A rental firm needs a driverless counterbalanced stacker: a fork truck that fetches, carries and stacks pallets without an operator. It goes to a new warehouse every few months. Pallets stand on closed bottom boards or on conveyor ends, with no room under them. Customers knock the truck, overfill its day and rarely look after it, so wearing parts and covers must come off with hand tools. One fitter must be able to change the battery without a crane.

It works indoors on level, dry concrete at 5 to 40 °C, among people on foot. It takes 800 × 1,200 mm pallets with openings 100 mm high. Forks must interchange with the firm's others, on an ISO 2328 class 2A carriage.

The firm would pay about €70,000, so parts and labour should stay under €38,000, with little spent on tooling. The maker builds 300 a year. It has a general fabrication, machining, paint and assembly works, and regular suppliers of castings, forgings, mouldings, rubber, hydraulics, drives and electronics.

| Need | Target or limit |
|---|---|
| Load | 1,500 kg, centred 500 mm from the fork face |
| Lift, to top of forks | at least 4,000 mm |
| Lift before the truck grows taller | at least 1,300 mm |
| Top of lowered forks | at most 85 mm |
| Height, forks down | at most 2,500 mm |
| Width | at most 1,100 mm |
| Length to fork face | at most 1,700 mm |
| Turning radius | at most 1,600 mm |
| Mass, unladen | at most 2,700 kg |
| Fork angle | at least 1.5° down, 4° up |
| Travel, laden | at least 1.2 m/s |
| Full lift, laden | at most 60 s |
| Supply | 24 V, motors 6 kW in all, 10 h a day |
| Safety and stability | ISO 3691-4, ISO 22915-2 |

## Design

**A load hung ahead of the wheels**

1. *Fixed mast.* A retracting mast would bring the load back between two legs. An 800 mm pallet, 50 mm of clearance each side and two 125 mm legs need 1,150 mm, over the width limit. I fix the mast at the front axle, with the fork face only 117 mm ahead of it. The load's moment is 1,500 × 0.617 = 925 kg·m.

2. *Ballast from plate.* I want 1.4 times that moment from the empty truck, 1,300 kg·m. A cast counterweight needs a pattern. Flame-cut steel serves the price aim and also ties the chassis together: the 450 × 730 × 120 mm slab under the battery weighs 309 kg. More plates fill the rear corners, and the 120 kg battery stands over the slab. The estimated moment is 1,473 kg·m, a margin of 1.59.

3. *Wheelbase 1,194 mm.* This leaves room for battery, pump and drive within the length limit. With the steered wheel at 90° the truck turns about the middle of the front axle, and the tail's corner sweeps 1,443 mm.

4. *Load wheels.* Laden, each carries (2,325 + 1,500 − 460) / 2 = 1,683 kg, on a 210 × 80 mm polyurethane tyre rated at 1,800 kg. The S355 stub axle sees 16.5 kN × 51 mm at the upright's face, where its shank is 39.9 mm thick: 135 MPa.

**Four metres of lift under a low door**

5. *Three stages.* Two stages under 2,500 mm allow rails of about 2,395 mm. Less 555 mm of overlap and doubled by chains, they reach some 3,755 mm, which is too low. Three pairs of 2,055 mm rails give 1,498 + 1,498 + 1,450 mm of travel, so the forks go from 79 to 4,525 mm. At full stroke the upper rollers' axes are still at least 48 mm below the next rail's top.

6. *Rails.* They are 120 × 42 mm channels, 15 mm thick, in S355. A rail takes about 4.8 kNm from the load, or about 75 MPa at a roller stub's hole. Fatigue at the stubs' welds still has to be worked out. The lips of the moving rails are screwed on, since a long weld would bow them.

7. *Free lift first.* One 78 mm cylinder stands in the inner stage. It carries twice the load and carriage, 33 kN, at 69 bar. Two 46 mm cylinders raise the stages with an estimated 38 kN at 114 bar. On one pump the central cylinder therefore moves first, with no sequence valve.

**One wheel that drives, steers and brakes**

8. *A single drive unit.* Driven front wheels would brake better, but need a second motor, gearbox, brake and controller. The price aim decides for one steered drive wheel at the rear. Its cost is braking: laden and forks first, braking lifts weight off that wheel, so the safety controller allows only 0.3 m/s.

9. *What each axis needs and has*

| Axis | Needs | Has |
|---|---|---|
| Traction | 86 Nm: 2% rolling drag on 3,825 kg at 115 mm | 200 Nm after losses, from 2.5 kW through 28.4:1; gearbox 500 Nm |
| Steering | 192 Nm: 1,230 kg at a friction of 0.6, scrubbing at 75/√8 = 26.5 mm | 260 Nm: 60 Nm × 96/21, less 5% in the mesh |
| Free lift | 33 kN | 62 kN at 130 bar |
| Stages | 38 kN | 43 kN at 130 bar |
| Fork tilt | 33 kN | 41 kN at 130 bar |

The drive hangs in a sealed four-point slewing bearing. A milled recess in the drive plate centres it, and so sets both gear meshes.

**Level forks at full height**

10. *Tilt at the carriage.* Tilting the whole mast 2° forward would move a raised load out by 129 mm and add 193 kg·m. Instead the fork frame hangs on two pins and two 45 mm rams push its lower bar, 295 mm below. The range is 2° down to 5° up. An inclinometer lets the computer level the forks.

11. *Forks.* These are bought forged arms, 90 × 40 mm, rated at 1,000 kg each. Their thickness keeps the lowered top at 79 mm. Sprung flaps on the shanks report a seated pallet.

**Lines across moving stages**

12. Two hoses and one cable run beside the chains over three-groove pulleys. The grooves give the lift hose a 49 mm inner radius; it may bend to 45 mm. One carriage cable feeds a sensor hub on the fork frame, so no bundle crosses the mast. The three motor leads hang in a loop on the steering axis, where they can twist.

13. The cylinders take 8.6 L, so the tank holds 11 L. Every lift port has a burst valve.

**Seeing people, and stopping**

14. A lidar on a post navigates. Two scanners under the rear corners guard the floor behind and beside the truck, and a switching strip round the tail backs them up at creep speed. A two-channel controller drops two contactors in series, the brake and the valves' supply.

**Making 300 a year**

- Chassis, ties and carriage: laser- or flame-cut plate and sawn bar, welded. Trunnion seats are milled before welding, and shim packs take up the distortion.
- Rails: sawn, drilled, masked on their tracks.
- Axles, wheel cores, cylinder parts: turned.
- Ring gear and pinions: hobbed in 42CrMo4.
- Covers, door, deck: folded sheet that a fitter can straighten or replace.
- Hood: thermoformed ABS with draft. An injection mould this large would break the tooling aim.
- Bought: drive, steering motor, slewing bearing, power pack, chains, rollers, forks, tilt cylinders, battery, controllers and sensors.

**Assembly and service**

1. Weld and paint the chassis; bolt in ballast, scanners and load wheels.
2. Lift the drive unit in from below; add steering motor, power pack, electrical panel and battery.
3. Slide the mast stages together from the top, with cylinders and chains.
4. Lower the mast into its trunnion blocks, shim it plumb, bolt its foot and pin the stays.
5. Fit forks, post and covers; fill, bleed and test with the rated load.

The battery rolls out sideways on ball units once its plug and two bolts are out. A catch stops it while it still stands on the tray. The hood slides off after two screws.

**Check against the brief**

- Load: to be tested. The working covers a centred load; 65 mm off centre, one front tyre reaches its rating, so a stronger tyre or a limit on the offset is needed before release. Missed for a 1,200 mm pallet taken endways: it is centred at 600 mm, where the same moment allows only 925 / 0.717 = 1,290 kg. The safety controller must stop the lift above that unless it knows that the pallet was taken from its long side; how it can know has to be worked out.
- Lift: met, 4,525 mm. Free lift: met, 1,450 mm.
- Lowered forks: met, 79 mm.
- Height: met, 2,264 mm over the lidar's roof.
- Width: met, 963 mm, from the left wheel's screws to the height encoder. The encoder is the most exposed part on the right. Its end stands 12 mm out of its box, which must be made deeper.
- Length to fork face: met, 1,520 mm. Turning radius: met, 1,443 mm.
- Mass: 2,325 kg estimated; to be weighed.
- Fork angle: met, 2° down and 5° up from 10 mm above the lowest position, and 1.5° down at the very bottom. There the tips need 36.4 mm and have 39. The middle stage lands on 10 mm stops, and through the chains each millimetre of stop lifts the forks by two; 8 mm stops would leave the tips 35 mm. The computer levels the forks before it lowers them there. The sensor on the mast foot that confirms lowered forks stands on a 4 mm plate, so that 12 mm of its 16 mm face are covered; without the plate it would be 8.
- Travel: met drive end first with forks low, 1.38 m/s. Missed forks first, at 0.3 m/s. The computer would have to plan its routes so that long runs go drive end first; whether that will do is still to be asked of the firm.
- Full lift: 725/50 + 1,498/50 = 44.5 s; to be tested laden.
- Supply: met, 24 V and 2.5 + 0.5 + 3 = 6 kW. Ten hours: to be tested. The battery holds 6 kWh and the electronics alone may take 2.9, so the truck tops up at its charging contacts; whether a full day leaves time for that has to be worked out.
- ISO 3691-4: missed forks first. No safety scanner looks past the forks, only tip sensors and cameras, and people on foot share the lanes. Safety scanners must be added for the floor ahead of and beside the forks; how they see past a lowered pallet has to be worked out. The rest is to be tested.
- ISO 22915-2: to be tested. With the mast's lean, the estimate is a 4.3% slope at full height against the 4% asked, which is thin: the lean must be calculated, and ballast added if the slope falls short.
- Carriage and pallets: met, class 2A, with 40 mm blades for 100 mm openings. The tips stand 70 mm past a 1,200 mm pallet, which needs that room behind it; taken from its long side, it is only 800 mm deep and needs 470 mm. Interchange of forks: missed in part. The firm's plain forks hook on, but have no channel or threads for tip sensors and flaps. Both must move to the fork frame, with a sensor there that looks along the blades; whether it sees as far as the tips has to be tested.
- Hand tools: met for covers and whole wheels. A load tyre alone needs a press, so each truck comes with a spare pair of whole load wheels, and only the works presses tyres. Missed for the mast's rollers and side pads: the stages must first be hoisted out, and the firm has yet to say whether the works may do that. Battery change by one fitter: to be tested, with 120 kg on the ball units. Drawn out to the catch, it puts 53 kg on each of the outer two, which are rated at 50; stronger ones must be fitted first.
- Cost: not costed. The single drive, plate ballast and formed hood serve it, but parts and labour must be priced against the €38,000.
- 5 to 40 °C, and a move every few months: not shown. The heat under the closed hood and the time to set up at a new site are still to be determined.

One more weak spot: the scanners hang 8 mm above the floor, so thresholds are barred. The anti-tip feet stand 5 mm above it, so that they land before a scanner does.

The model that follows doesn't yet have the forward scanners, the 1,290 kg limit, the stronger front tyres or limit on the offset, the deeper encoder box, the stronger ball units or the move of the fork sensors. Each of them holds up its release.

design.py (build123d, millimetres) builds the pieces and their assembly, and ends with product, the parts list, where each made piece names the folder of its shop programs. Its other words: bodies: what moves as one, the first standing still; joins: how the copies of a body hold; joints: a tree, each at 0 in the pose drawn; stops: copies that meet at the end of a range; couples: gears, screws, belts and cables; followers: pushed along until they touch; rolls: how it runs on the floor; cables: drawn only; order: each copy with the way it comes from, and how far; show: about six seconds of the product at work; along: threaded on before the wire is fixed; carries: the load of its use; yearly: how many are made in a year; spec: the ratings, loads, sizes and flows of such a product; drives: what moves each axis; tools: tool points with their payload. Part 1 of 6:

FILE: design.py
"""Driverless 1,500 kg stacker. X runs toward the fork tips, Y to the left, Z up, from the floor under the front axle.
Copy 1 of a pair is the right one. Plates that stand once are drawn at their place; paired plates about their own middle plane."""

import functools
import math

from build123d import *


SIDES = (-1, 1)
FORE, AFT, LEFT, RIGHT, UP, DOWN = (1, 0, 0), (-1, 0, 0), (0, 1, 0), (0, -1, 0), (0, 0, 1), (0, 0, -1)
CUT = Mode.SUBTRACT
PITCH = {3: 0.5, 4: 0.7, 5: 0.8, 6: 1, 8: 1.25, 10: 1.5, 12: 1.75, 16: 2, 18: 1.5, 20: 2.5}  # M18 is the fine port thread of ISO 9974
CLEAR = {3: 3.4, 4: 4.5, 5: 5.5, 6: 6.6, 8: 9, 10: 11, 12: 13.5, 16: 17.5, 20: 22}
EDGE_BREAK = 0.4  # laser- and flame-cut edges are chamfered on uprights, cross plate and top tie, and brushed round on all other metal

# Chassis
WHEELBASE = 1194
BELLY, SILL = 70, (78, 198)
LEG_Y, LEG_CHAMFER, UPRIGHT_Y = (365, 425), 5, (325, 365)
UPRIGHT_X, UPRIGHT_TOP, UPRIGHT_NOSE = (-203, 4), 791, 33
CROSS_X, CROSS_TOP, CROSS_SLOT, CROSS_HOLE = (-237, -207), 255, (173, 188), (220, 195)
FRONT_WALL, REAR_WALL, WALL_TOP, REAR_WALL_HALF = (-700, -680), (-1010, -985), 930, 412
SHELF_Z, SHELF_FRONT = (930, 942), -672
TAIL, SKIRT_T, SKIRT_R, SKIRT_TOP = -1393, 10, 100, 340
SKIRT_DIP = [(-1122, SKIRT_TOP), (-1066, SILL[1])]
DRIVE_PLATE_Z = (315, SKIRT_TOP)
SLAB_FRONT = -560
VENT_Y, VENT_Z, VENT_SIZE, VENT_SCREW = 150, 884, (136, 44), 83
BALLAST_T, BALLAST_RODS, CORNER_Z, TURRET_ROOM = 110, [(-1240, 280), (-1100, 280)], (75, 95), 310
FOOT_AT, SCANNER_AT, GUARD_Z, GUARD_BOLTS, SCANNER_PCD = (-1119, 347), (-1313, 357), (28, 32), [(-1225, 342), (-1225, 372)], 88
FOOT_LOW, FOOT_TOP = 5, CORNER_Z[1] + 5  # so low, a foot lands before a scanner does
STRAP_AT, BUMPER_Z, BUMPER_T, EARTH_SCREW = (-994, -345), (88, 186), 10, (-10, 50)
BUMPER_RAIL_T, BUMPER_RAIL_H, BUMPER_SCREWS = 3, (76, 80), [(y, z) for y in (-280, -95, 95, 280) for z in (115, 159)]  # its neck and its head
BUMPER_LEAD, SKIRT_HOLE, SKIRT_HOLE_D = (TAIL + 26, 0), (0, 155), 36  # the hole passes the bumper's lead, and reaches the wheel nuts at full lock
LINE_Y = {"lift": 240, "tilt": 280, "mast": -215, "carriage": -185}  # lanes of hoses and cables under the battery
LINE_Z, CROSS_LANE_Z, CABLE_PITCH, FILLER_X = 210, 128, 6.5, (FRONT_WALL[1] - 8, FRONT_WALL[1])
LINE_GAPS = {"cable": (LINE_Y["mast"] - 20, LINE_Y["carriage"] + 20), "hose": (LINE_Y["lift"] - 20, LINE_Y["tilt"] + 20)}

# Load wheels
LOAD_D, LOAD_Y, CORE_D, CORE_L, CAP_T, CAP_PCD = 210, (376, 456), 122, 76, 5, 104
LOAD_R, ARCH_R, FENDER_T, CAP_D, CORE_RIM = LOAD_D / 2, 120, 5, 128, 4
WHEEL_BEARING, WHEEL_SEATS = (40, 80, 18), (2, 48)  # 6208

# Drive and steering
DRIVE_D, DRIVE_W, STUD_PCD = 230, 75, 80
DRIVE_R, GEARBOX_RATIO, HELICAL_RATIO, LAYSHAFT_Y = DRIVE_D / 2, 28.4, 5.25, 75
MODULE, RING_TEETH, PINION_TEETH, BACKLASH, GEAR_Z = 3, 96, 21, 0.15, (258, 280)
MESH, MESH_ANGLE = MODULE * (RING_TEETH + PINION_TEETH) / 2, 13 * 360 / RING_TEETH
SLEW_D, SLEW_TOP, SLEW_PCD, SLEW_SEAT = (130, 196, 260), 311, 230, 3
TURRET_PCD, TURRET_ANGLES, MOTOR_FLANGE = 168, (-15, 30, 150, 205, 250, 295), SLEW_TOP + 12
TURRET_PINS, TURRET_PIN, TURRET_PIN_SEAT, MOTOR_PILOT, SPIGOT_GAP = (180, 320), (10, 32), 14, (80, 5), 1
STEER_LUG_ARC, STEER_LUG_T, STEER_STOP, STEER_STOP_W = (-30, 45), 30, 95, 20
MOTOR_TOP, BRAKE_TOP, BRAKE_PCD, TACHO_PCD, MOTOR_SHAFT, PHASE_PITCH = 580, 630, 108, 68, 25, 16
BRAKE_DISC_Z, TACHO_DISC_Z = (MOTOR_TOP + 8, MOTOR_TOP + 16), (BRAKE_TOP + 10, BRAKE_TOP + 14)
STEER_PCD, STEER_SPIGOT, STEER_SHAFT, ANGLE_PCD, ANGLE_SPIGOT, ANGLE_SHAFT = 100, 70, 22, 76, 36, 14
KEYS = {MOTOR_SHAFT: (8, 3.3), STEER_SHAFT: (6, 2.8), ANGLE_SHAFT: (5, 2.3)}  # DIN 6885: width, depth in the hub
RISERS, RISER_D = [(-1330, s * 175) for s in SIDES], 30

# Mast. Stage 0 is the outer one, 1 the middle, 2 the inner; the carriage runs in stage 2.
RAIL_L, RAIL_H, RAIL_W, RAIL_T = 2055, 120, 42, 15
RAISED, STAGE_STROKE, RAM_STROKE = 266, 1498, 725
STAGE_STOP_X, STAGE_STOP_W, STAGE_STOP_T = (-90, -30), 60, 10  # lifts the lowered forks by twice its thickness, so that their tips can dip by 1.5 degrees
RAIL_X = [-60 + 15 * k for k in range(3)]
RAIL_Y = [316 - (RAIL_W + 2) * k for k in range(4)]
RAIL_Z = [105 + RAISED * k for k in range(3)]
RAIL_BACK, RAIL_FRONT = [x - RAIL_H / 2 for x in RAIL_X], RAIL_X[0] + RAIL_H / 2
RAIL_TOP = [z + RAIL_L for z in RAIL_Z]
ROLLER_Z, ROLLER, ROLLER_TREAD, STUB_D, STUB_SEAM = (55, 499), (35, 89.6, 19), 24, 40, 3
FLANGE, FLANGE_SCREWS, GREASE_Z, GREASE_WELL = (12, 20), range(70, RAIL_L, 480), RAIL_L - 37, (25, 9)
TRUNNION, TRUNNION_D, TRUNNION_BOLTS, CAP_TOP = (-80, 839), 60, (-138, -22), 889
MAST_SHIM_T = 3  # packs of 0 to 6, picked so that the mast stands plumb on the welded chassis
MAST_FOOT_T, MAST_BOLTS, MAST_BOLT_HOLE, TRUNNION_PILOT = 25, (-280, -120, 120, 280), 22, (20, 5)  # the foot's bolts float by 5 each way
TOP_TIE_T, STAY_TIE_Z, STAY_TIE_X, STAY_LUG_X, HEAD_TIE_T, LOW_TIE_Z, LOW_TIE_T = 70, (1855, 1895), (-262, -234), -245, 45, (413, 510), 10
GUARD_X, GUARD_T = (-188, RAIL_BACK[0]), 4
STOP_AT, STOP_SCREWS = (-154, 1430), [(-176, 1408), (-132, 1452)]
LAMP_SCREWS, MARKER_AT, SPOT_AT = [(-150, 1915), (-150, 2050)], (-233, 2043), (-140, 1985)
STAY_Y, STAY_TOP, STAY_LOW, STAY_FOOT_X, STAY_BOLTS = 270, (-274, 1875), (-583, 968), (-605, -561), (858, 895)
STAY_L, CLEVIS_L, ROD_END_L, FORK_GAP = math.dist(STAY_TOP, STAY_LOW), 120, 105, 20.4
INNER_TIE_X, INNER_FOOT_Z, SEAT_Z, INNER_WAIST_Z, LUG_Z = (-102, -77), (674, 765, 860), (712, 737), (1385, 1425), (810, 870)
EAR_Y, LUG_SPAN, FILLET_ROOM = 128, (152, 220), 8
INNER_HALF, U_BOLT_Y, WAIST_BACK = RAIL_Y[2] - RAIL_W, 49, -122
SIDE_U_BOLT_Y, SIDE_U_BOLT_Z, BARREL_BRACKET_X = 33, 1909, (-202, -182)  # 3 of play all round a side barrel
DOWN_SENSOR_AT, DOWN_SENSOR_SCREWS, STAGE_SENSOR_AT, STAGE_SENSOR_SCREW = (-12, 68), (-42, -20), (-RAIL_Y[0] + RAIL_T / 2, 885), 13
SENSOR_PLATE_T = 4

# Cylinders: rod, barrel, bore, base height, port height, angle from the port to the bleed screw, foot, collar top, piston length, piston top, rod top
FREE_X, SIDE_RAM = -26, (-152, 238)
FREE = dict(rod=70, barrel=90, bore=78, base=72, port=54, bleed=90, foot=SEAT_Z[1], collar=1650, piston=66, low=1610, top=2400)
SIDE = dict(rod=40, barrel=54, bore=46, base=60, port=38, bleed=180, foot=RAIL_Z[0], collar=2060, piston=120, low=554, top=RAIL_TOP[1] - HEAD_TIE_T)
COLLAR_L, GLAND_L, GLAND_PITCH, SPIGOT, SPANNER_D, BURST_SEAT, RAM_WASHER_T = 60, 50, 1.5, (30, 10), 4.5, 12, 4
PORT_FACE, PORT_PITCH, BLEED_DROP, COLLAR_SOCKET, STOP_TUBE = (26, 4), 1.5, 11, 7, (41, 45, 224)  # the port's spot face to ISO 9974-1: diameter and depth
LEAD_IN = (2, 5.5)  # 20 degrees, for the seals
GUIDE_RING, GUIDE_PLAY, METAL_GAP = (1.5, 10), 0.04, 0.25  # rods and pistons run on rings, clear of the metal
ROD_SLEEVE, ROD_HOLE = (13, 20, HEAD_TIE_T + 1), 25  # a side rod's end floats by 2.5 each way in the head tie

# Chains, sheaves and hose pulleys
SHEAVE_R, SHEAVE_W, SHEAVE_BEARING, AXLE_D, SHIM_T = 50, 35, (30, 62, 16), 30, 3  # 6206
STAGE_AXLE, STAGE_CHAIN_Y, FREE_AXLE, FREE_CHAIN_Y = (-167, 2310), 180, (FREE_X, 2440), 68
PULLEY_R, PULLEY_W, PULLEY_LANE, STAGE_PULLEY_Y, FREE_PULLEY = 56, 58, 18, 115, (FREE_X, 2560)
CROSSHEAD_Z, CHEEK_T, PULLEY_CHEEK, HOSE_KEEPER_Z = (2390, 2485), 15, (70, 10, 2627), 2620
PULLEY_CHEEK_Y = PULLEY_W / 2 + 0.5 + PULLEY_CHEEK[1] / 2
CHAIN_KEEPER, CHAIN_KEEPER_RISE = (30, 48, 10), SHEAVE_R + 11
SHEAVE_REACH = SHEAVE_W / 2 + SHIM_T
AXLE_WASHER_T, AXLE_SCREW = 6, 8  # the stage axle's washers pass the side cylinders' collars
ANCHOR_SHANK, ANCHOR_NECK, ADJUSTER_NECK, ANCHOR_LINKS = 70, 20, 70, 73  # each chain draws in by 60, which is 3% of wear on the longer pair
HOSE_D, CLAMP_T, CLAMP_W, CLAMP_Y, CLAMP_SCREWS, CLAMP_BRACKET_Z = (14, 10, 7), 11, 20, (77, 142), (84, 124.5), (860, 890)  # lift hose, tilt hose and carriage cable
BLOCK_X, BLOCK_Y, BLOCK_Z, BLOCK_SCREW = (CROSS_X[1], -177), (12, 92), (192, 245), (28, 19)
PIPE_D, PIPE_WALL, PIPE_R, FITTING_L, ELBOW_REACH, PIPE_SEAT, UNION_L = 12, 1.5, 24, 30, 24, 10, 44
EXTENSION_L, BANJO, TILT_BANJO, BANJO_RISE, FERRULE_X = 28, (18, 22, 16), (14, 17, 12), 20, (-275, -245)  # banjos: thread, spanner, reach
FLOW_VALVE_L = 40

# Carriage: ISO 2328 class 2A, 407 over the bars, lips 16 x 13, 76 down to the forks' underside
PLATE_X, PLATE_Y, PLATE_Z, CARRIAGE_ROLLERS = (-66, 30), (RAIL_Y[3] - 20, RAIL_Y[3]), (2090, 2610), (2150, 2560)
YOKE_Z, TILT_AXIS, TILT_Y, TILT_Z, LUG_Y = (2190, 2240), (-8, 2440), 123, 2145, (142, 162)
YOKE_THROAT = 32  # yoke and hose tee pass the free-lift cylinder's U-bolt ahead of this
TILT_BOLTS = [(x, TILT_Y + y) for x in (-52, 14) for y in (-22, 22)]
THRUST, TILT_CROWN, BACKSTOP_Y = (25, 8, 12, 10), 150, (104, PLATE_Y[1])  # DIN 6321 rest button: head and shank
TILT_BLOCK_X, TILT_BLOCK_W, TILT_RAM, TILT_BORE_L, TILT_GUIDE_L = (PLATE_X[0], 26), 70, (45, 84), 82, 40
TILT_PORT = (-32, TILT_Y - TILT_BLOCK_W / 2)
TEE_X, TEE_HALF, TEE_Z, TEE_PORT, TEE_FITTING_L = (YOKE_THROAT, 64), 34, (YOKE_Z[1], YOKE_Z[1] + 45), (45, YOKE_Z[1] + 16), 24
TEE_SCREWS, CABLE_CLIP_AT, CABLE_CLIP_R, CABLE_CLIP_TAB = [(57, -12), (57, 3)], (42, -27), 5.5, 13
HUB, HUB_SCREW, HUB_PITCH, HUB_SPARE, PLUG_L = (30, 190, 20), 87, 20, 4, 42
HUB_PORTS = [(k - 3.5) * HUB_PITCH for k in range(8)]
BAR_X, BAR_HALF, BAR_H, BAR_LOW, BAR_TOP, LIP = (47, 77), 346, 100, 2077, 2484, (16, 13)
FRAME_POST_Y, FRAME_POST_Z, TILT_SENSOR_T, TILT_SENSOR_SCREW = (255.5, 300.5), (BAR_LOW + BAR_H, BAR_TOP - BAR_H), 20, 22
FRAME_POST_BEVEL = 13
FORK_Y, FORK_W, FORK_T, FORK_L, FORK_TOP, LATCH_X, LATCH_NOTCH = 203, 90, 40, 1240, 2537, 68, (16, 10)
FORK_LOW, FORK_FACE = BAR_LOW - 76, BAR_X[1] + FORK_T
FORK_END = FORK_FACE + FORK_L
FORK_SEAM = FORK_END - 80
CHANNEL_W, CHANNEL_IN, CHANNEL_R, CHANNEL_TOP = 10, 9, 27, 2230  # for the tip sensor's lead: width, depth of its middle, its bend in the heel, its mouth
FLAP_PIVOT, FLAP_REACH, FLAP_Z, FLAP_TAB_Z = (FORK_FACE - FORK_T / 2, 2150), FORK_T / 2 + 1.2, (-92, 10), -46
TIP_L, TIP_SCREW, TIP_POCKET, TIP_WINDOW, TIP_RECESS = 30, 34, (42, 28, 18.3), (30, 9), (3, 28, 26)
TIP_SENSOR_L = 18  # its body; the pocket is 0.3 deeper, so that the housing seats on the fork
FORK_STOP_Y, FORK_STOP_Z = [FORK_Y + s * (FORK_W / 2 + 14) for s in SIDES], 2437
END_SCREW_Z, END_HOLE_Z, EYE_Z, PAD_Y, PAD_SCREW_Z = (2135, 2410), 2295, 2460, 323, (2112, 2151)
SWITCH_Y, SWITCH_Z, SWITCH_T, SWITCH_SCREW, PLUNGER_R, CAMERA_SCREW_Z = 120, 2132, 28, 15, 5, (2104, 2166)
REEL_AT, REEL_BOX, REEL_SCREW, REEL_FEET, WIRE_Y, WIRE_PULLEY = (-82, 482), (180, 240, 121), (70, 102), (-85, 85), -385, (45, 445)
REEL_WALL, REEL_LEAD, REEL_LEAD_D = 4, (-400, 560), 11

# Covers
SHEET_T, COVER_Y, COVER_TOP, COVER_SCREW = 2, 421, 988, (-690, 971)
CREASE, CREASE_ANGLE = [(-1114, 329), (-444, 250)], 4
DOOR_X, DOOR_Z, DOOR_GAP, LOCK_Z = (-938, -697), (222, 835), 2.5, 807
GRILLE_AT, GRILLE_D = (-1059, 755), 72
HAIRLINES = [((-690, z), (-490, z - 26)) for z in (584, 544, 527, 487, 465, 428)]
CLIP_Y, CLIP_Z, COVER_POST, CHARGER_AT = 375, (440, 600), (-965, 392), (-820, 430)
HOOD_T, HOOD_FRONT, HOOD_HALF, HOOD_TOP, HOOD_PEG_Z, HOOD_DRAFT = 3.1, REAR_WALL[1], 415.2, 1003, (420, 880), (1.5, 2.6)
HOOD_ROWS = [(325, -1328, -1386, 352), (457, -1274, -1378, 340), (1020, -1198, -1313, 342)]  # height, end of the side, rear face and its half width
DECK_T, TAIL_SCREWS = 3, [(s * 25, 1055) for s in SIDES]
DECK_TOP, DECK_X, DECK_HALF, DECK_SLOPE, DECK_HIP = 1035, (-1100, -676), 190, 11, (-1180, 335)
DECK_POSTS = [(x, s * 150) for x in (-960, -720) for s in SIDES]
DECK_STOP, DECK_BUTTON = (-1039, -250), (-1116, -283)
DECK_KEY = (-940, 330)
POST_NOTCH, BUTTON_NOTCH = ((-1010, 0), 200), ((-1140, HOOD_FRONT + 25), (-305, -215))  # in the hood, under the deck
HOOD_LUG_Y, HOOD_SCREW_Z, HOOD_SWELL, PEG_SLOT, MAGNET_Z = 250, 372, 0.05, 14, 328

# Post and navigation head
POST_X, POST_HALF, POST_T, POST_FOOT_T = (-1087, -1027), 45, 4, 10
POST_MID = sum(POST_X) / 2
POST_BOLTS = [(x, s * 66) for x in (-1105, -1009) for s in SIDES]
HEAD_X, HEAD_HALF, HEAD_Z, HEAD_T = (-1161, -1012), 80, (2087, 2186), 3
HEAD_SCREWS = [(POST_MID, s * 25) for s in SIDES]
LIDAR_X, LIDAR_SCREWS, PILLARS, ROOF_Z = -1122, 22, [(x, s * 64) for x in (-1143, -1039) for s in SIDES], 2260
ANTENNA_Y, ANTENNA_Z, EAR_SCREWS, EYE_AT, STATUS_AT = 62, 2168, [(-1072, 2066), (-1046, 2066)], (-1170, 2060), (-1113, 2146)
BLUE_Z, BEEPER_Z, SOCKET_Z, POST_SLOT_Z, BEEPER_PITCH = 1928, 1400, 1153, 1960, 0.75
BAND_SCREW, SOCKET_SCREWS = (-1050, BEEPER_Z), [(POST_MID, SOCKET_Z + s * 24) for s in SIDES]

# Battery, hydraulic unit and electrics
TRAY_X, TRAY_Y, TRAY_Z, RUNNER_Y = (-934, -703), (-416, 390), (223, 226), 370
BALLS, BALL_D, BATTERY_LOW = [(x, s * y) for x in (-905, -732) for y in (110, 325) for s in SIDES], 22, TRAY_Z[1] + 10
CATCH_AT, CATCH_TRAVEL, HANDLE_Z = (-330, 300), 300, 420
BATTERY_X, BATTERY_HALF, BATTERY_TOP, BATTERY_BOLTS = (-927, -710), 345, 826, (-890, -750)
BATTERY_FOOT, KEEPER_Y, KEEPER_T, PLUG_X, PLUG_Y, PLUG_Z = (-386, 358), (348, 390), 22, (-886, -790), (-385, -BATTERY_HALF), (715, 775)
PLUG_PINS = {"data": -880, "plus": -864, "minus": -844, "charge plus": -827, "charge minus": -813}
PACK_AT, MANIFOLD_Z, PACK_PORT_Z, PACK_BOLTS = (-1105, 270), (690, 750), 720, [(y, 720) for y in (205, 325)]
MANIFOLD_Y, SOLENOID_PITCH, PRESSURE_X = (190, 340), 36, -1150
PANEL_X, FEED, FEED_D = (REAR_WALL[0] - 10, REAR_WALL[0]), (-178, 842), 56
PANEL_BOLTS = [(-340, 700), (-200, 692), (140, 715), (-178, 905)]
CONTROLLERS, CONTROLLER_SCREWS = {"traction": (-275, 585), "steering": (-75, 825), "pump": (72, 825)}, (60, 80)
CONTACTORS, FUSE_AT, CONVERTER_AT, SOUNDER_SCREWS = [(-285, 752), (-285, 701)], (-178, 755), (-285, 865), [(-385, 706), (-385, 804)]
LOGIC_FUSE_AT, STEERING_FUSE_AT = (-80, 717), (45, 717)
COMPUTER_AT, SAFETY_AT, BOARD_AT, BOARD, BOARD_SCREW, BOARD_RISE = (-840, 200), (-840, -200), (-840, 0), (160, 100, 1.6), (74, 44), 10
SHELF_HOLE = (-958, -203)
SOCKETS = {"supply": (-70, -28), "valves": (-70, 0), "post": (-70, 30), "sounder": (-52, -41), "lamps": (-30, -41), "stop": (20, -41), "can": (20, 41)}


# Features that many pieces share


def middle(span):
    return (span[0] + span[1]) / 2


def size(span):
    return span[1] - span[0]


def about(centre, width):
    return centre - width / 2, centre + width / 2


def corners(centre, half):
    return [(centre[0] + a * half[0], centre[1] + b * half[1]) for a in SIDES for b in SIDES]


def polar(r, angle, centre=(0, 0)):
    return centre[0] + r * math.cos(math.radians(angle)), centre[1] + r * math.sin(math.radians(angle))


def circle_of(d, count, start=0, centre=(0, 0)):
    return [polar(d / 2, start + 360 * k / count, centre) for k in range(count)]


def both(points, k=1):
    """One half of an outline, closed by its mirror image in coordinate k."""
    return [*points, *(tuple(-v if i == k else v for i, v in enumerate(p)) for p in points[::-1])]


def across(axis, at):
    """The plane square to an axis. Its points are (y, z), (x, z) or (x, y)."""
    return {"x": Plane.YZ.offset(at), "y": Plane.XZ.offset(-at), "z": Plane.XY.offset(at)}[axis]


def on(axis, at, points):
    return [tuple(across(axis, at).from_local_coords(p)) for p in points]


def outline(points, plane=Plane.XY):
    """A closed sketch through points; a third figure rounds that corner."""
    with BuildSketch(plane) as sketch:
        Polygon(*[p[:2] for p in points], align=None)
        for u, v, r in [p for p in points if len(p) == 3]:
            fillet(sketch.vertices().sort_by_distance((u, v, 0))[0], r)
    return sketch.sketch


def oblong(u, v, r=0):
    return [(a, b, r) if r else (a, b) for a, b in ((u[0], v[0]), (u[1], v[0]), (u[1], v[1]), (u[0], v[1]))]


def strip(points, t, r):
    """The section of bent sheet: one face runs through points, the metal lies to its left, and r is the inner radius."""
    ways = [(Vector(*b) - Vector(*a)).normalized() for a, b in zip(points, points[1:])]
    near, far = [], []
    for p, a, b in zip(points, [ways[0], *ways], [*ways, ways[-1]]):
        turn, shift = a.cross(b).Z, Vector(-a.Y - b.Y, a.X + b.X) * (t / (1 + a.dot(b)))
        near.append((*p, r + t * (turn > 0)) if abs(turn) > 1e-6 else p)
        far.append((p[0] + shift.X, p[1] + shift.Y, *([r + t * (turn < 0)] if abs(turn) > 1e-6 else [])))
    return near + far[::-1]


def prism(points, axis, span, mode=Mode.ADD):
    extrude(outline(points, across(axis, min(span))), abs(size(span)), dir={"x": FORE, "y": LEFT, "z": UP}[axis], mode=mode)


def brick(x, y, z, mode=Mode.ADD):
    with Locations((middle(x), middle(y), middle(z))):
        Box(abs(size(x)), abs(size(y)), abs(size(z)), mode=mode)


def slot(centre, length, width, axis, span, angle=0, mode=CUT):
    with BuildSketch(across(axis, middle(span))) as sketch:
        with Locations(centre):
            SlotOverall(length, width, rotation=angle)
    extrude(sketch.sketch, abs(size(span)) / 2, both=True, mode=mode)


def turned(profile, mode=Mode.ADD):
    """A profile of (radius, z), revolved about Z."""
    revolve(outline(profile, Plane.XZ), Axis.Z, mode=mode)


def rods(spots, along, d, length, mode=Mode.ADD):
    with Locations(*[Plane(p, z_dir=along) for p in spots]):
        Cylinder(d / 2, length, align=(Align.CENTER, Align.CENTER, Align.MIN), mode=mode)


def disc(d, z, centre=(0, 0), mode=Mode.ADD):
    rods([(*centre, z[0])], UP, d, size(z), mode)


def hexagon(flats, z, mode=Mode.ADD):
    prism(circle_of(flats / math.cos(math.pi / 6), 6), "z", z, mode)


def drill(spots, along, d, depth, blind=False):
    rods(spots, along, d, depth, CUT)
    if blind:
        with Locations(*[Plane(p, z_dir=along).offset(depth) for p in spots]):
            Cone(d / 2, 0, 0.3 * d, align=(Align.CENTER, Align.CENTER, Align.MIN), mode=CUT)


def tap(spots, along, d, depth, drilled=None):
    """Blind threads, drilled three pitches deeper."""
    drill(spots, along, d, depth)
    drill(spots, along, round(d - PITCH[d], 1), drilled or depth + math.ceil(3 * PITCH[d]), blind=True)


def pierce(points, axis, span, d):
    """Through holes in a plate that lies across an axis."""
    drill(on(axis, min(span), points), {"x": FORE, "y": LEFT, "z": UP}[axis], d, abs(size(span)))


def countersink(spots, along, d):
    """For ISO 10642 heads."""
    with Locations(*[Plane(p, z_dir=along) for p in spots]):
        Cone(1.12 * d + 0.1, CLEAR[d] / 2, 1.12 * d + 0.1 - CLEAR[d] / 2, align=(Align.CENTER, Align.CENTER, Align.MIN), mode=CUT)


def ring(bore, d, width):
    with BuildPart() as part:
        turned(oblong((bore / 2, d / 2), (0, width)))
    return part.part


def bar(x, y, z):
    with BuildPart() as part:
        brick(x, y, z)
    return part.part


def left_hand(right):
    with BuildPart() as part:
        add(mirror(right, Plane.XZ, mode=Mode.PRIVATE))
    return part.part


# Chassis: one weldment of plate


def make_slab():
    """Ballast that ties the legs under the battery"""
    with BuildPart() as part:
        brick((REAR_WALL[0], SLAB_FRONT), (-LEG_Y[0], LEG_Y[0]), SILL)
        tap([(*STRAP_AT, SILL[0])], UP, 6, 12)
    return part.part


def leg_blank():
    with BuildPart() as part:
        y = about(0, size(LEG_Y))
        prism(oblong((REAR_WALL[0], 0), SILL), "y", y)
        prism([(-ARCH_R, 0), (50, 0), (50, LOAD_R + ARCH_R), (-ARCH_R, LOAD_R + ARCH_R, ARCH_R)], "y", y, CUT)
    return part.part


def make_leg():
    """Both upper edges are chamfered, so that it serves on either side."""
    with BuildPart() as part:
        add(leg_blank())
        for y in about(0, size(LEG_Y)):
            prism(circle_of(2 * LEG_CHAMFER, 4, 0, (y, SILL[1])), "x", (REAR_WALL[0], 0), CUT)
    return part.part


def make_fender():
    with BuildPart() as part:
        prism(strip([(UPRIGHT_NOSE, LOAD_R + ARCH_R), (-ARCH_R, LOAD_R + ARCH_R), (-ARCH_R, SILL[0])], FENDER_T, ARCH_R - FENDER_T), "y", about(0, LOAD_Y[1] - LEG_Y[0]))
    return part.part


def make_upright():
    """Its top is milled and tapped before welding; the trunnion block's shim pack takes up what the welded chassis is off."""
    with BuildPart() as part:
        y, shoulder = about(0, size(UPRIGHT_Y)), 362
        prism([(CROSS_X[0], BELLY), (UPRIGHT_NOSE, BELLY, 10), (UPRIGHT_NOSE, shoulder), (UPRIGHT_X[1], 430, 10), (UPRIGHT_X[1], UPRIGHT_TOP), (UPRIGHT_X[0], UPRIGHT_TOP), (UPRIGHT_X[0], shoulder, 5), (CROSS_X[0], shoulder)], "y", y)
        pierce([(0, LOAD_R)], "y", y, WHEEL_BEARING[0])
        tap([(x, 0, UPRIGHT_TOP) for x in TRUNNION_BOLTS], DOWN, 16, 36)
        pierce(corners(REEL_AT, REEL_SCREW), "y", y, 8)
        pierce([(REEL_AT[0], REEL_AT[1] + z) for z in REEL_FEET], "y", y, 8)
        pierce([(REEL_AT[0] - 55, REEL_AT[1] - 75)], "y", y, 14)  # the height encoder's lead
    return part.part


def make_cross_plate():
    with BuildPart() as part:
        brick(CROSS_X, (-UPRIGHT_Y[0], UPRIGHT_Y[0]), (BELLY, CROSS_TOP))
        pierce([(y, RAIL_Z[0] - MAST_FOOT_T / 2) for y in MAST_BOLTS], "x", CROSS_X, MAST_BOLT_HOLE)
        pierce([(middle(BLOCK_Y), CROSS_LANE_Z)], "x", CROSS_X, 48)  # supply hose
        for s in SIDES:
            slot((s * CROSS_SLOT[0], CROSS_SLOT[1]), 44, 36, "x", CROSS_X, 90)  # as narrow as the torch cuts it
            pierce([(s * CROSS_HOLE[0], CROSS_HOLE[1])], "x", CROSS_X, 14)
        tap([(CROSS_X[1], middle(BLOCK_Y) + s * BLOCK_SCREW[0], middle(BLOCK_Z) + BLOCK_SCREW[1]) for s in SIDES], AFT, 6, 13)
    return part.part


def make_front_wall():
    with BuildPart() as part:
        ear, ear_top, lintel, sill, mullion = 378, 980, 838, 720, (-186, -20)
        prism(both([(COVER_Y - 3, SILL[1]), (COVER_Y - 3, 940), (COVER_Y, 950), (COVER_Y, ear_top), (ear, ear_top), (ear, WALL_TOP)], 0), "x", FRONT_WALL)
        prism(oblong((-242, mullion[0]), (sill, lintel), 4), "x", FRONT_WALL, CUT)
        prism([(mullion[1], sill), (70, sill, 40), (115, 690, 30), (242, 690, 10), (242, lintel, 4), (mullion[1], lintel)], "x", FRONT_WALL, CUT)
        prism(oblong((-300, -104), (447, 620), 15), "x", FRONT_WALL, CUT)
        for s in SIDES:
            slot((s * VENT_Y, VENT_Z), *VENT_SIZE, "x", FRONT_WALL)
            tap([(FRONT_WALL[1], s * VENT_Y + e * VENT_SCREW, VENT_Z) for e in SIDES], AFT, 6, 11)
            pierce([(s * CLIP_Y, z) for z in CLIP_Z], "x", FRONT_WALL, 6)
            tap([(COVER_SCREW[0], s * COVER_Y, COVER_SCREW[1])], (0, -s, 0), 5, 12)
        for lanes in LINE_GAPS.values():
            prism(oblong(lanes, (SILL[1] - 20, TRAY_Z[0]), 8), "x", FRONT_WALL, CUT)
        pierce([CATCH_AT], "x", FRONT_WALL, 12)
    return part.part


def gap_filler(kind, slits):
    """Rubber, slit from below: it goes over the made-up lines and is then sealed into a gap of the front wall"""
    (a, b), top = LINE_GAPS[kind], TRAY_Z[0]
    prism([(a, SILL[1]), (b, SILL[1]), (b, top, 8), (a, top, 8)], "x", FILLER_X)
    for y in slits:
        brick(FILLER_X, about(y, 1), (SILL[1], LINE_Z), CUT)


def make_hose_grommet():
    with BuildPart() as part:
        gap_filler("hose", (LINE_Y["lift"], LINE_Y["tilt"]))
        for line, d in zip(("lift", "tilt"), HOSE_D):
            pierce([(LINE_Y[line], LINE_Z)], "x", FILLER_X, d - 0.4)
    return part.part


def make_cable_grommet():
    with BuildPart() as part:
        y = LINE_Y["mast"] - 12 + 4 * CABLE_PITCH
        gap_filler("cable", [y])
        slot((y, LINE_Z), 8 * CABLE_PITCH + 6, HOSE_D[2] - 0.4, "x", FILLER_X)
    return part.part


def make_rear_wall():
    """Between battery and drive"""
    with BuildPart() as part:
        brick(REAR_WALL, (-REAR_WALL_HALF, REAR_WALL_HALF), (SILL[1], WALL_TOP))
        pierce([FEED], "x", REAR_WALL, FEED_D)
        slot((middle((LINE_Y["lift"], LINE_Y["tilt"])), PACK_PORT_Z), 80, 44, "x", REAR_WALL)
        pierce(PACK_BOLTS, "x", REAR_WALL, CLEAR[10])
        pierce([*PANEL_BOLTS, *SOUNDER_SCREWS], "x", REAR_WALL, 6)
        for s in SIDES:
            tap([(middle(REAR_WALL), s * REAR_WALL_HALF, z) for z in HOOD_PEG_Z], (0, -s, 0), 8, 15)
            tap([(middle(REAR_WALL), s * REAR_WALL_HALF, MAGNET_Z)], (0, -s, 0), 5, 14)
    return part.part


def make_shelf():
    with BuildPart() as part:
        prism(both([(SHELF_FRONT, 372), (FRONT_WALL[0] - 8, 372, 6), (FRONT_WALL[0] - 8, 405), (REAR_WALL[0], 405), (REAR_WALL[0], 100, 20), (-1125, 100, 10)]), "z", SHELF_Z)
        pierce([(POST_MID, 0), SHELF_HOLE], "z", SHELF_Z, 46)
        pierce(POST_BOLTS, "z", SHELF_Z, 10)
        pierce([*DECK_POSTS, *((COVER_POST[0], s * COVER_POST[1]) for s in SIDES)], "z", SHELF_Z, 6)
        pierce([*corners(COMPUTER_AT, (100, 55)), *corners(SAFETY_AT, (68, 35))], "z", SHELF_Z, 5)
        pierce(corners(BOARD_AT, BOARD_SCREW), "z", SHELF_Z, 3)
    return part.part


def make_skirt():
    with BuildPart() as part:
        prism(strip(both([(REAR_WALL[0], LEG_Y[1]), (TAIL, LEG_Y[1])]), SKIRT_T, SKIRT_R - SKIRT_T), "z", (BELLY, SKIRT_TOP))
        prism([SKIRT_DIP[0], (*SKIRT_DIP[1], 55), (-950, SILL[1]), (-950, SKIRT_TOP)], "y", (-450, 450), CUT)
        pierce(BUMPER_SCREWS, "x", (TAIL, TAIL + SKIRT_T), 4)
        pierce([SKIRT_HOLE], "x", (TAIL, TAIL + SKIRT_T), SKIRT_HOLE_D)
    return part.part


def steering_centre(side):
    return polar(MESH, side * MESH_ANGLE, (-WHEELBASE, 0))


def make_drive_plate():
    """Carries the slewing bearing and the rear ballast"""
    with BuildPart() as part:
        half, z = LEG_Y[1] - SKIRT_T, DRIVE_PLATE_Z
        prism(both([(REAR_WALL[0], half), (TAIL + SKIRT_T, half, SKIRT_R - SKIRT_T)]), "z", z)
        pierce([(-WHEELBASE, 0)], "z", z, SLEW_D[1] + 4)
        disc(SLEW_D[2], (z[0], z[0] + SLEW_SEAT), (-WHEELBASE, 0), CUT)  # centres the bearing, and with it both meshes
        pierce(circle_of(SLEW_PCD, 8, 22.5, (-WHEELBASE, 0)), "z", z, CLEAR[10])
        for side, spigot, pcd, screw in ((-1, STEER_SPIGOT, STEER_PCD, 8), (1, ANGLE_SPIGOT, ANGLE_PCD, 5)):
            pierce([steering_centre(side)], "z", z, spigot)
            tap(on("z", z[1], circle_of(pcd, 4, 0, steering_centre(side))), DOWN, screw, 15, size(z))
        pierce([(x, s * y) for x, y in BALLAST_RODS for s in SIDES], "z", z, CLEAR[20])
        pierce(RISERS, "z", z, RISER_D)
        pierce([BUMPER_LEAD], "z", z, 16)
    return part.part


def make_steering_stop():
    """Overhangs the drive plate's hole, where the steering lug meets it"""
    return bar((76, 136), about(0, STEER_STOP_W), (0, STEER_STOP_W))


def make_runner():
    """Under the battery tray"""
    with BuildPart() as part:
        brick(TRAY_X, (-20, 20), (SILL[1], TRAY_Z[0]))
        tap([(x, 0, TRAY_Z[0]) for x in BATTERY_BOLTS], DOWN, 8, 15)
    return part.part


def make_tray():
    with BuildPart() as part:
        prism(strip([(TRAY_X[0], TRAY_Z[0] + 50), (TRAY_X[0], TRAY_Z[0]), (TRAY_X[1], TRAY_Z[0]), (TRAY_X[1], 680)], size(TRAY_Z), 4), "y", TRAY_Y)
        pierce([(x, s * RUNNER_Y) for x in BATTERY_BOLTS for s in SIDES], "z", TRAY_Z, CLEAR[8])
        pierce(BALLS, "z", TRAY_Z, BALL_D)
        pierce([CATCH_AT], "x", (TRAY_X[1] - size(TRAY_Z), TRAY_X[1]), CLEAR[10])
    return part.part


def make_stay_seat():
    with BuildPart() as part:
        brick((FRONT_WALL[1], STAY_FOOT_X[0]), (-20, 20), (840, 915))
        tap([(STAY_FOOT_X[0], 0, z) for z in STAY_BOLTS], AFT, 12, 24)
    return part.part


def make_vent_frame():
    with BuildPart() as part:
        slot((0, 0), 190, 76, "x", (0, 3), mode=Mode.ADD)
        slot((0, 0), *VENT_SIZE, "x", (0, 3))
        pierce([(s * VENT_SCREW, 0) for s in SIDES], "x", (0, 3), CLEAR[6])
    return part.part


def ballast_slab(z):
    """Fills a rear corner, round the drive unit. The gap between the two sides is the way to the wheel nuts."""
    prism([(-1014, 175), (-1014, 410), (-1378, 410, 86), (-1378, 25), (-WHEELBASE, 25), (-1120, 135), (-1120, 175, 10)], "z", z)
    disc(TURRET_ROOM, z, (-WHEELBASE, 0), CUT)
    pierce(RISERS[1:], "z", z, RISER_D)


def make_low_ballast():
    """Drawn for the left side; turned over, it is the right one"""
    with BuildPart() as part:
        ballast_slab(about(0, BALLAST_T))
        pierce([*BALLAST_RODS, FOOT_AT], "z", about(0, BALLAST_T), CLEAR[20])
    return part.part


def make_top_ballast():
    """Cut back to clear the hood"""
    with BuildPart() as part:
        prism([(-1030, 205), (-1030, 385), (-1265, 385), (-1330, 340), (-1330, 205)], "z", about(0, BALLAST_T))
        pierce(BALLAST_RODS, "z", about(0, BALLAST_T), CLEAR[20])
    return part.part


def make_corner_plate():
    """Carries ballast, anti-tip foot and scanner"""
    with BuildPart() as part:
        z = about(0, size(CORNER_Z))
        ballast_slab(z)
        pierce(BALLAST_RODS, "z", z, 20)
        pierce([FOOT_AT], "z", z, 16)
        pierce(GUARD_BOLTS, "z", z, 8)
    return part.part


def make_scanner_guard():
    with BuildPart() as part:
        z = (0, size(GUARD_Z))
        prism([(110, -32, 4), (110, 32, 4), (30, 60, 30), (-60, 60, 50), (-60, -60, 50), (30, -60, 30)], "z", z)
        pierce([(0, 0)], "z", z, 77)
        pierce(circle_of(SCANNER_PCD, 3), "z", z, CLEAR[4])
        pierce([(x - SCANNER_AT[0], y - SCANNER_AT[1]) for x, y in GUARD_BOLTS], "z", z, CLEAR[8])
    return part.part


def make_scanner_block():
    with BuildPart() as part:
        z = (GUARD_Z[1], CORNER_Z[0])
        brick((-20, 20), (-30, 30), z)
        pierce([(0, y - SCANNER_AT[1]) for x, y in GUARD_BOLTS], "z", z, CLEAR[8])
        for s in SIDES:
            tap(on("y", s * 30, [EARTH_SCREW]), (0, -s, 0), 5, 10)
    return part.part


def make_scanner():
    """Upside down, its optics under the guard."""
    with BuildPart() as part:
        turned([(0, 8), (36, 8), (38, 10), (38, GUARD_Z[1]), (49, GUARD_Z[1]), (49, 42), (42, 44), (42, 52), (49, 54), (49, CORNER_Z[0] - 2), (0, CORNER_Z[0] - 2)])
        drill(on("z", GUARD_Z[1], circle_of(SCANNER_PCD, 3)), UP, 4, 9)
    return part.part


def make_anti_tip_foot():
    with BuildPart() as part:
        turned([(0, FOOT_LOW), (15, FOOT_LOW), (15, FOOT_LOW + 8), (8, FOOT_LOW + 11), (8, FOOT_TOP), (0, FOOT_TOP)])
    return part.part


def make_earth_strap():
    with BuildPart() as part:
        prism(strip([(12, 0), (-15, 0), (-32, -68), (-62, -72)], 3, 6), "y", (-12, 12))
        pierce([(0, 0)], "z", (-3, 0), CLEAR[6])
    return part.part


def round_the_tail(gap, t, z, lap, mode=Mode.ADD):
    """A band that stands off the skirt by gap, and laps past its corners."""
    prism(strip(both([(TAIL + SKIRT_R + lap, LEG_Y[1] + gap + t), (TAIL - gap - t, LEG_Y[1] + gap + t)]), t, SKIRT_R + gap), "z", z, mode)


def bumper_tee(mode):
    for k, height in enumerate(BUMPER_RAIL_H):
        round_the_tail(k * BUMPER_RAIL_T / 2, BUMPER_RAIL_T / 2, about(middle(BUMPER_Z), height), 1, mode)


def make_bumper_rail():
    """Screwed to the skirt, under the bumper"""
    with BuildPart() as part:
        x = (TAIL - BUMPER_RAIL_T, TAIL)
        bumper_tee(Mode.ADD)
        pierce(BUMPER_SCREWS, "x", x, CLEAR[4])
        countersink(on("x", x[0], BUMPER_SCREWS), FORE, 4)
        pierce([SKIRT_HOLE], "x", x, SKIRT_HOLE_D)
    return part.part


def make_bumper():
    """A switching strip that snaps over its rail, so that nothing pierces it or stands proud of it. The scanners stop the truck before it touches;
    the strip backs them up at the creep speed of 0.03 m/s, from which the truck stops in 3.3 mm."""
    with BuildPart() as part:
        round_the_tail(0, BUMPER_T, BUMPER_Z, 4)
        bumper_tee(CUT)
    return part.part


# Load wheels


def make_stub_axle():
    """Z runs outward from the upright's outer face"""
    with BuildPart() as part:
        r, first = WHEEL_BEARING[0] / 2, LOAD_Y[0] + WHEEL_SEATS[0] - UPRIGHT_Y[1]
        end = first + size(WHEEL_SEATS) + WHEEL_BEARING[2] - 0.5
        turned([(0, -34), (r - 1, -34), (r - 0.05, -33), (r - 0.05, 0), (25, 0), (25, first), (r, first), (r, end - 1), (r - 1, end), (16.3, end), (16.3, end + 3), (17.5, end + 3), (17.5, end + 9), (16.5, end + 10), (0, end + 10)])
    return part.part


def make_wheel_core():
    with BuildPart() as part:
        r, seat, rib = CORE_D / 2 + 0.04, WHEEL_BEARING[1] / 2 - 0.015, (WHEEL_SEATS[0] + WHEEL_BEARING[2], WHEEL_SEATS[1])
        turned([(seat + 1, 0), (CAP_D / 2, 0), (CAP_D / 2, CORE_RIM), (r, CORE_RIM), (r, CORE_L - 2), (r - 1, CORE_L), (seat + 1, CORE_L), (seat, CORE_L - 1), (seat, rib[1]), (seat - 4, rib[1]), (seat - 4, rib[0]), (seat, rib[0]), (seat, 1)])
        tap(on("z", CORE_L, circle_of(CAP_PCD, 3)), DOWN, 8, 18)
    return part.part


def make_wheel_cap():
    with BuildPart() as part:
        disc(CAP_D, (0, CAP_T))
        pierce(circle_of(CAP_PCD, 3), "z", (0, CAP_T), CLEAR[8])
    return part.part


def make_wheel_spacer():
    return ring(42, 50, size(WHEEL_SEATS) - WHEEL_BEARING[2])


def make_load_tyre():
    with BuildPart() as part:
        recess, width = CAP_D / 2 + 1, size(LOAD_Y)
        turned([(recess, 0), (LOAD_R, 0, 5), (LOAD_R, width, 5), (recess, width), (recess, CORE_L), (CORE_D / 2, CORE_L), (CORE_D / 2, CORE_RIM), (recess, CORE_RIM)])
    return part.part


def make_wheel_nut():
    with BuildPart() as part:
        turned(oblong((17.5, 26), (0, 9)))
        with PolarLocations(26, 4):
            Box(4, 5, 20, mode=CUT)
    return part.part


def bearing_inner(bore, d, width):
    return ring(bore, bore + 0.3 * (d - bore), width)


def bearing_outer(bore, d, width):
    return ring(bore + 0.3 * (d - bore) + 0.1, d, width)


# Drive and steering, about the steering axis at the floor


def turret_circle(angles):
    return [polar(TURRET_PCD / 2, a) for a in angles]

def make_gearbox_case():
    """Its spigot centres gear, bearing and motor, and ends short of the motor's flange, so that the bolts clamp gear and bearing."""
    with BuildPart() as part:
        floor, spigot, top = DRIVE_D + 3, SLEW_D[0] / 2 - 0.05, SLEW_TOP - SPIGOT_GAP
        disc(200, (floor, GEAR_Z[0]))
        disc(140, (floor, GEAR_Z[0] - 4), (0, LAYSHAFT_Y))  # passes under the pinions
        turned([(0, GEAR_Z[0]), (spigot, GEAR_Z[0]), (spigot, top - 1), (spigot - 1, top), (0, top)])
        disc(MOTOR_PILOT[0], (top - MOTOR_PILOT[1], top), mode=CUT)
        prism([(-52, floor), (-72, DRIVE_R + 20), (-72, DRIVE_R - 72, 70), (72, DRIVE_R - 72, 70), (72, DRIVE_R + 20), (52, floor)], "y", (45, 125))
        disc(128, (238, 250), (0, LAYSHAFT_Y), CUT)
        disc(36.1, (238, SLEW_TOP), mode=CUT)
        disc(24.1, (155, 238), (0, LAYSHAFT_Y), CUT)
        drill([(0, 45, DRIVE_R)], LEFT, 45.1, 73)
        drill([(0, 87.5, DRIVE_R)], LEFT, 124, 17)
        drill(on("z", GEAR_Z[0], turret_circle(TURRET_ANGLES)), DOWN, 10, 20)
        drill(on("z", GEAR_Z[0], turret_circle(TURRET_PINS)), DOWN, TURRET_PIN[0], TURRET_PIN_SEAT)
    return part.part


def make_gearbox_input():
    with BuildPart() as part:
        turned([(0, 238.2), (12, 238.2), (12, 254), (18, 254), (18, 305), (12.5, 305), (12.5, 275), (0, 275)])
        brick((0, 15.8), (-4, 4), (275, 305), CUT)
    return part.part


def make_gearbox_layshaft():
    with BuildPart() as part:
        turned([(0, 155.2), (9, 155.2), (12, 175), (12, 238.2), (62.5, 238.2), (62.5, 249.8), (0, 249.8)])
    return part.part


def make_gearbox_hub():
    """Z runs to the left from the wheel's middle."""
    with BuildPart() as part:
        turned([(0, 3), (22.5, 3), (22.5, 15), (52, 15), (52, 30), (30, 44.8), (22.5, 44.8), (22.5, 87.7), (61, 87.7), (61, 104.3), (22.5, 104.3), (22.5, 117.8), (0, 117.8)])
        rods(on("z", 15, circle_of(STUD_PCD, 5)), DOWN, 12, 28)
    return part.part


def make_drive_rim():
    with BuildPart() as part:
        half = DRIVE_W / 2
        turned([(22.55, 3), (78, 3), (82, -half), (90, -half), (90, half), (82, half), (78, 15), (22.55, 15)])
        pierce(circle_of(STUD_PCD, 5), "z", (3, 15), 13)
    return part.part


def make_drive_tyre():
    with BuildPart() as part:
        turned([(90, -DRIVE_W / 2), (DRIVE_R, -DRIVE_W / 2, 8), (DRIVE_R, DRIVE_W / 2, 8), (90, DRIVE_W / 2)])
    return part.part


def involute_gear(teeth):
    r = MODULE * teeth / 2
    base, tip, root = r * math.cos(math.radians(20)), r + MODULE, r - 1.25 * MODULE
    roll = lambda q: math.tan(math.acos(base / q)) - math.acos(base / q)
    half = lambda q: math.degrees((math.pi * MODULE / 2 - BACKLASH) / (2 * r) + roll(r) - roll(q))
    low, step = max(base, root), 360 / teeth
    with BuildSketch() as sketch:
        with BuildLine():
            for a in [k * step for k in range(teeth)]:
                for s in SIDES:
                    ThreePointArc(*[polar(q, a + s * half(q)) for q in (low, (low + tip) / 2, tip)])
                    if low > root:
                        Line(polar(low, a + s * half(low)), polar(root, a + s * half(low)))
                Line(polar(tip, a - half(tip)), polar(tip, a + half(tip)))
                Line(polar(root, a + half(low)), polar(root, a + step - half(low)))
        make_face()
        fillet([v for v in sketch.vertices() if math.hypot(v.X, v.Y) < root + 0.01], 0.45 * MODULE)
    return sketch.sketch


def make_ring_gear():
    with BuildPart() as part:
        extrude(involute_gear(RING_TEETH), size(GEAR_Z), dir=UP)
        pierce([(0, 0)], "z", (0, size(GEAR_Z)), SLEW_D[0])
        pierce(turret_circle(TURRET_ANGLES), "z", (0, size(GEAR_Z)), CLEAR[10])
        pierce(turret_circle(TURRET_PINS), "z", (0, size(GEAR_Z)), TURRET_PIN[0])
    return part.part


def make_turret_pin():
    """ISO 8752. Two carry the steering torque from ring gear to gearbox, without play."""
    with BuildPart() as part:
        r, length = TURRET_PIN[0] / 2, TURRET_PIN[1]
        turned([(r - 2, 0), (r - 0.7, 0), (r, 2), (r, length - 2), (r - 0.7, length), (r - 2, length)])
        brick((0, r), about(0, 1), (0, length), CUT)
    return part.part


def pinion(bore):
    with BuildPart() as part:
        extrude(involute_gear(PINION_TEETH), size(GEAR_Z), dir=UP)
        pierce([(0, 0)], "z", (0, size(GEAR_Z)), bore)
        brick((0, bore / 2 + KEYS[bore][1]), about(0, KEYS[bore][0]), (0, size(GEAR_Z)), CUT)
    return part.part


def make_steering_pinion():
    return pinion(STEER_SHAFT)


def make_encoder_pinion():
    return pinion(ANGLE_SHAFT)


def make_slew_inner():
    with BuildPart() as part:
        r, race = SLEW_D[1] / 2, 297
        turned([(SLEW_D[0] / 2, GEAR_Z[1]), (r - 1, GEAR_Z[1]), (r - 1, race - 6), (r + 5, race), (r - 1, race + 6), (r - 1, SLEW_TOP), (SLEW_D[0] / 2, SLEW_TOP)])
        pierce(turret_circle(TURRET_ANGLES), "z", (GEAR_Z[1], SLEW_TOP), CLEAR[10])
    return part.part


def make_slew_outer():
    with BuildPart() as part:
        r, pilot, race, z = SLEW_D[1] / 2, SLEW_D[2] / 2 - 0.03, 297, (GEAR_Z[1] + 4, DRIVE_PLATE_Z[0] + SLEW_SEAT)
        turned([(r - 0.9, z[0]), (pilot, z[0]), (pilot, z[1] - 1), (pilot - 1, z[1]), (r - 0.9, z[1]), (r - 0.9, race + 6), (r + 5.1, race), (r - 0.9, race - 6)])
        pierce(circle_of(SLEW_PCD, 8, 22.5), "z", z, 10)
    return part.part


def make_traction_stator():
    with BuildPart() as part:
        pilot, nose = MOTOR_PILOT[0] / 2 - 0.02, SLEW_TOP - MOTOR_PILOT[1]
        turned([(12.55, nose), (pilot - 1, nose), (pilot, nose + 1), (pilot, SLEW_TOP), (93, SLEW_TOP), (93, MOTOR_FLANGE), (70, MOTOR_FLANGE), (70, 350), (73, 350), (73, 555), (70, 555), (70, MOTOR_TOP), (12.55, MOTOR_TOP), (12.55, 545.2), (40.4, 545.2), (40.4, 354.8), (12.55, 354.8)])
        brick((-92, -64), about(0, 3 * PHASE_PITCH), (500, MOTOR_TOP))  # terminals U, V and W
        pierce(turret_circle(TURRET_ANGLES), "z", (SLEW_TOP, MOTOR_FLANGE), CLEAR[10])
        drill(on("z", MOTOR_TOP, circle_of(BRAKE_PCD, 3)), DOWN, 6, 14)
    return part.part


def make_steering_lug():
    """On the motor's flange, under two of its bolts."""
    with BuildPart() as part:
        revolve(outline(oblong((74, 97), (0, STEER_LUG_T)), Plane.XZ), Axis.Z, size(STEER_LUG_ARC))
        pierce([polar(TURRET_PCD / 2, a - STEER_LUG_ARC[0]) for a in TURRET_ANGLES[:2]], "z", (0, STEER_LUG_T), CLEAR[10])
    return part.part


def make_traction_rotor():
    with BuildPart() as part:
        r, (width, depth) = MOTOR_SHAFT / 2, KEYS[MOTOR_SHAFT]
        turned([(0, 275), (r, 275), (r, 355), (40, 355), (40, 545), (r, 545), (r, BRAKE_TOP + 20), (0, BRAKE_TOP + 20)])
        for low, length in ((279, 25), (MOTOR_TOP + 4, 63)):  # keys DIN 6885, 8 x 7: for the gearbox, and for brake and encoder
            brick((0, r + depth - 0.3), about(0, width - 0.02), (low, low + length))
    return part.part


def keyed_disc(hub, z, rim, rim_z):
    """A disc whose hub is keyed to the motor's shaft."""
    with BuildPart() as part:
        r, (width, depth) = MOTOR_SHAFT / 2, KEYS[MOTOR_SHAFT]
        turned([(r, z[0]), (hub, z[0]), (hub, rim_z[0]), (rim, rim_z[0]), (rim, rim_z[1]), (hub, rim_z[1]), (hub, z[1]), (r, z[1])])
        brick((0, r + depth), about(0, width), z, CUT)
    return part.part


def make_brake_disc():
    return keyed_disc(22, (MOTOR_TOP + 2, MOTOR_TOP + 33), 45, BRAKE_DISC_Z)


def make_encoder_hub():
    return keyed_disc(19, (BRAKE_TOP + 1, BRAKE_TOP + 21), 24, TACHO_DISC_Z)


def make_brake():
    with BuildPart() as part:
        low, high = BRAKE_DISC_Z
        turned([(17, MOTOR_TOP), (63, MOTOR_TOP), (63, low), (59, low), (59, high), (63, high), (63, BRAKE_TOP), (17, BRAKE_TOP)])
        disc(44.4, (MOTOR_TOP, MOTOR_TOP + 34), mode=CUT)
        disc(92, (low - 0.1, high + 0.1), mode=CUT)
        pierce(circle_of(BRAKE_PCD, 3), "z", (MOTOR_TOP, BRAKE_TOP), CLEAR[6])
        drill(on("z", BRAKE_TOP, circle_of(TACHO_PCD, 2, 90)), DOWN, 4, 10)
    return part.part


def make_motor_encoder():
    with BuildPart() as part:
        turned([(19.1, BRAKE_TOP), (40, BRAKE_TOP), (40, BRAKE_TOP + 3), (28, BRAKE_TOP + 3), (28, BRAKE_TOP + 32), (0, BRAKE_TOP + 32), (0, BRAKE_TOP + 22), (19.1, BRAKE_TOP + 22)])
        disc(48.2, (TACHO_DISC_Z[0] - 0.1, TACHO_DISC_Z[1] + 0.1), mode=CUT)
        pierce(circle_of(TACHO_PCD, 2, 90), "z", (BRAKE_TOP, BRAKE_TOP + 3), CLEAR[4])
    return part.part


def flanged_case(shaft, spigot, pcd, screw, steps):
    """A gearmotor or encoder that stands on the drive plate. steps: (radius, height) of its body."""
    with BuildPart() as part:
        z, r = DRIVE_PLATE_Z[1], shaft / 2 + 4
        body = [p for (radius, top), (_, bottom) in zip(steps, [(0, 10), *steps]) for p in ((radius, z + bottom), (radius, z + top))]
        turned([(r + 0.05, z - 20), (spigot / 2 - 0.05, z - 20), (spigot / 2 - 0.05, z), (pcd / 2 + 8, z), (pcd / 2 + 8, z + 10), *body, (0, body[-1][1]), (0, z + 30.1), (r + 3.1, z + 30.1), (r + 3.1, z + 19.9), (r + 0.05, z + 19.9)])
        pierce(circle_of(pcd, 4), "z", (z, z + 10), CLEAR[screw])
    return part.part


def keyed_shaft(shaft, screw):
    with BuildPart() as part:
        z, r, (width, depth) = DRIVE_PLATE_Z[1], shaft / 2 + 4, KEYS[shaft]
        turned([(0, GEAR_Z[0] + 0.5), (shaft / 2 - 0.01, GEAR_Z[0] + 0.5), (shaft / 2 - 0.01, GEAR_Z[1]), (r, GEAR_Z[1]), (r, z + 20), (r + 3, z + 20), (r + 3, z + 30), (0, z + 30)])
        brick((0, shaft / 2 + depth - 0.3), about(0, width - 0.02), (GEAR_Z[0] + 2, GEAR_Z[1] - 2))
        drill([(0, 0, GEAR_Z[0])], UP, screw, 19)
    return part.part


def make_steering_motor():
    return flanged_case(STEER_SHAFT, STEER_SPIGOT, STEER_PCD, 8, [(41, 95), (39, 105), (42, 235), (32, 265)])


def make_steering_shaft():
    return keyed_shaft(STEER_SHAFT, 8)


def make_angle_encoder():
    return flanged_case(ANGLE_SHAFT, ANGLE_SPIGOT, ANGLE_PCD, 5, [(29, 75)])


def make_angle_shaft():
    return keyed_shaft(ANGLE_SHAFT, 5)


# Mast


def rail():
    """Its web's outer face is on y = 0, and it is open toward +y."""
    with BuildPart() as part:
        prism(both([(RAIL_H / 2 - RAIL_T, RAIL_T), (RAIL_H / 2 - RAIL_T, RAIL_W), (RAIL_H / 2, RAIL_W), (RAIL_H / 2, 0)], 0), "z", (0, RAIL_L))
    return part.part


def outer_rail(side):
    with BuildPart() as part:
        add(rail())
        drill([(0, 0, GREASE_Z)], LEFT, *GREASE_WELL)  # for a nipple that greases the side pads' track
        pierce([(0, GREASE_Z)], "y", (0, RAIL_T), 6)
        drill([(side * (RAIL_X[0] - TRUNNION[0]), 0, TRUNNION[1] - RAIL_Z[0])], LEFT, TRUNNION_PILOT[0], TRUNNION_PILOT[1] + 1, blind=True)  # locates the trunnion
        if side < 0:
            tap([(RAIL_H / 2, RAIL_T / 2, STAGE_SENSOR_AT[1] - RAIL_Z[0] + s * STAGE_SENSOR_SCREW) for s in SIDES], AFT, 5, 13)
    return part.part


def make_outer_rail_right():
    return outer_rail(-1)


def make_outer_rail_left():
    return outer_rail(1)


def make_grease_nipple():
    """DIN 71412 A"""
    with BuildPart() as part:
        turned([(1, -5.5), (3, -5.5), (3, 3), (2, 3), (2, 5), (3.2, 6.5), (2, 9), (1, 9)])
        hexagon(7, (0, 3))
    return part.part


def stage_rail(side):
    """Its roller stubs stand in the web itself, with no doubler plates in the next rollers' track"""
    with BuildPart() as part:
        add(rail())
        pierce([(side * (RAIL_X[1] - RAIL_X[0]), z) for z in ROLLER_Z], "y", (0, RAIL_T), STUB_D)
        tap([(-side * (RAIL_H - FLANGE[0]) / 2, 0, z) for z in FLANGE_SCREWS], LEFT, 4, 13)
    return part.part


def make_stage_rail_right():
    return stage_rail(-1)


def make_stage_rail_left():
    return stage_rail(1)
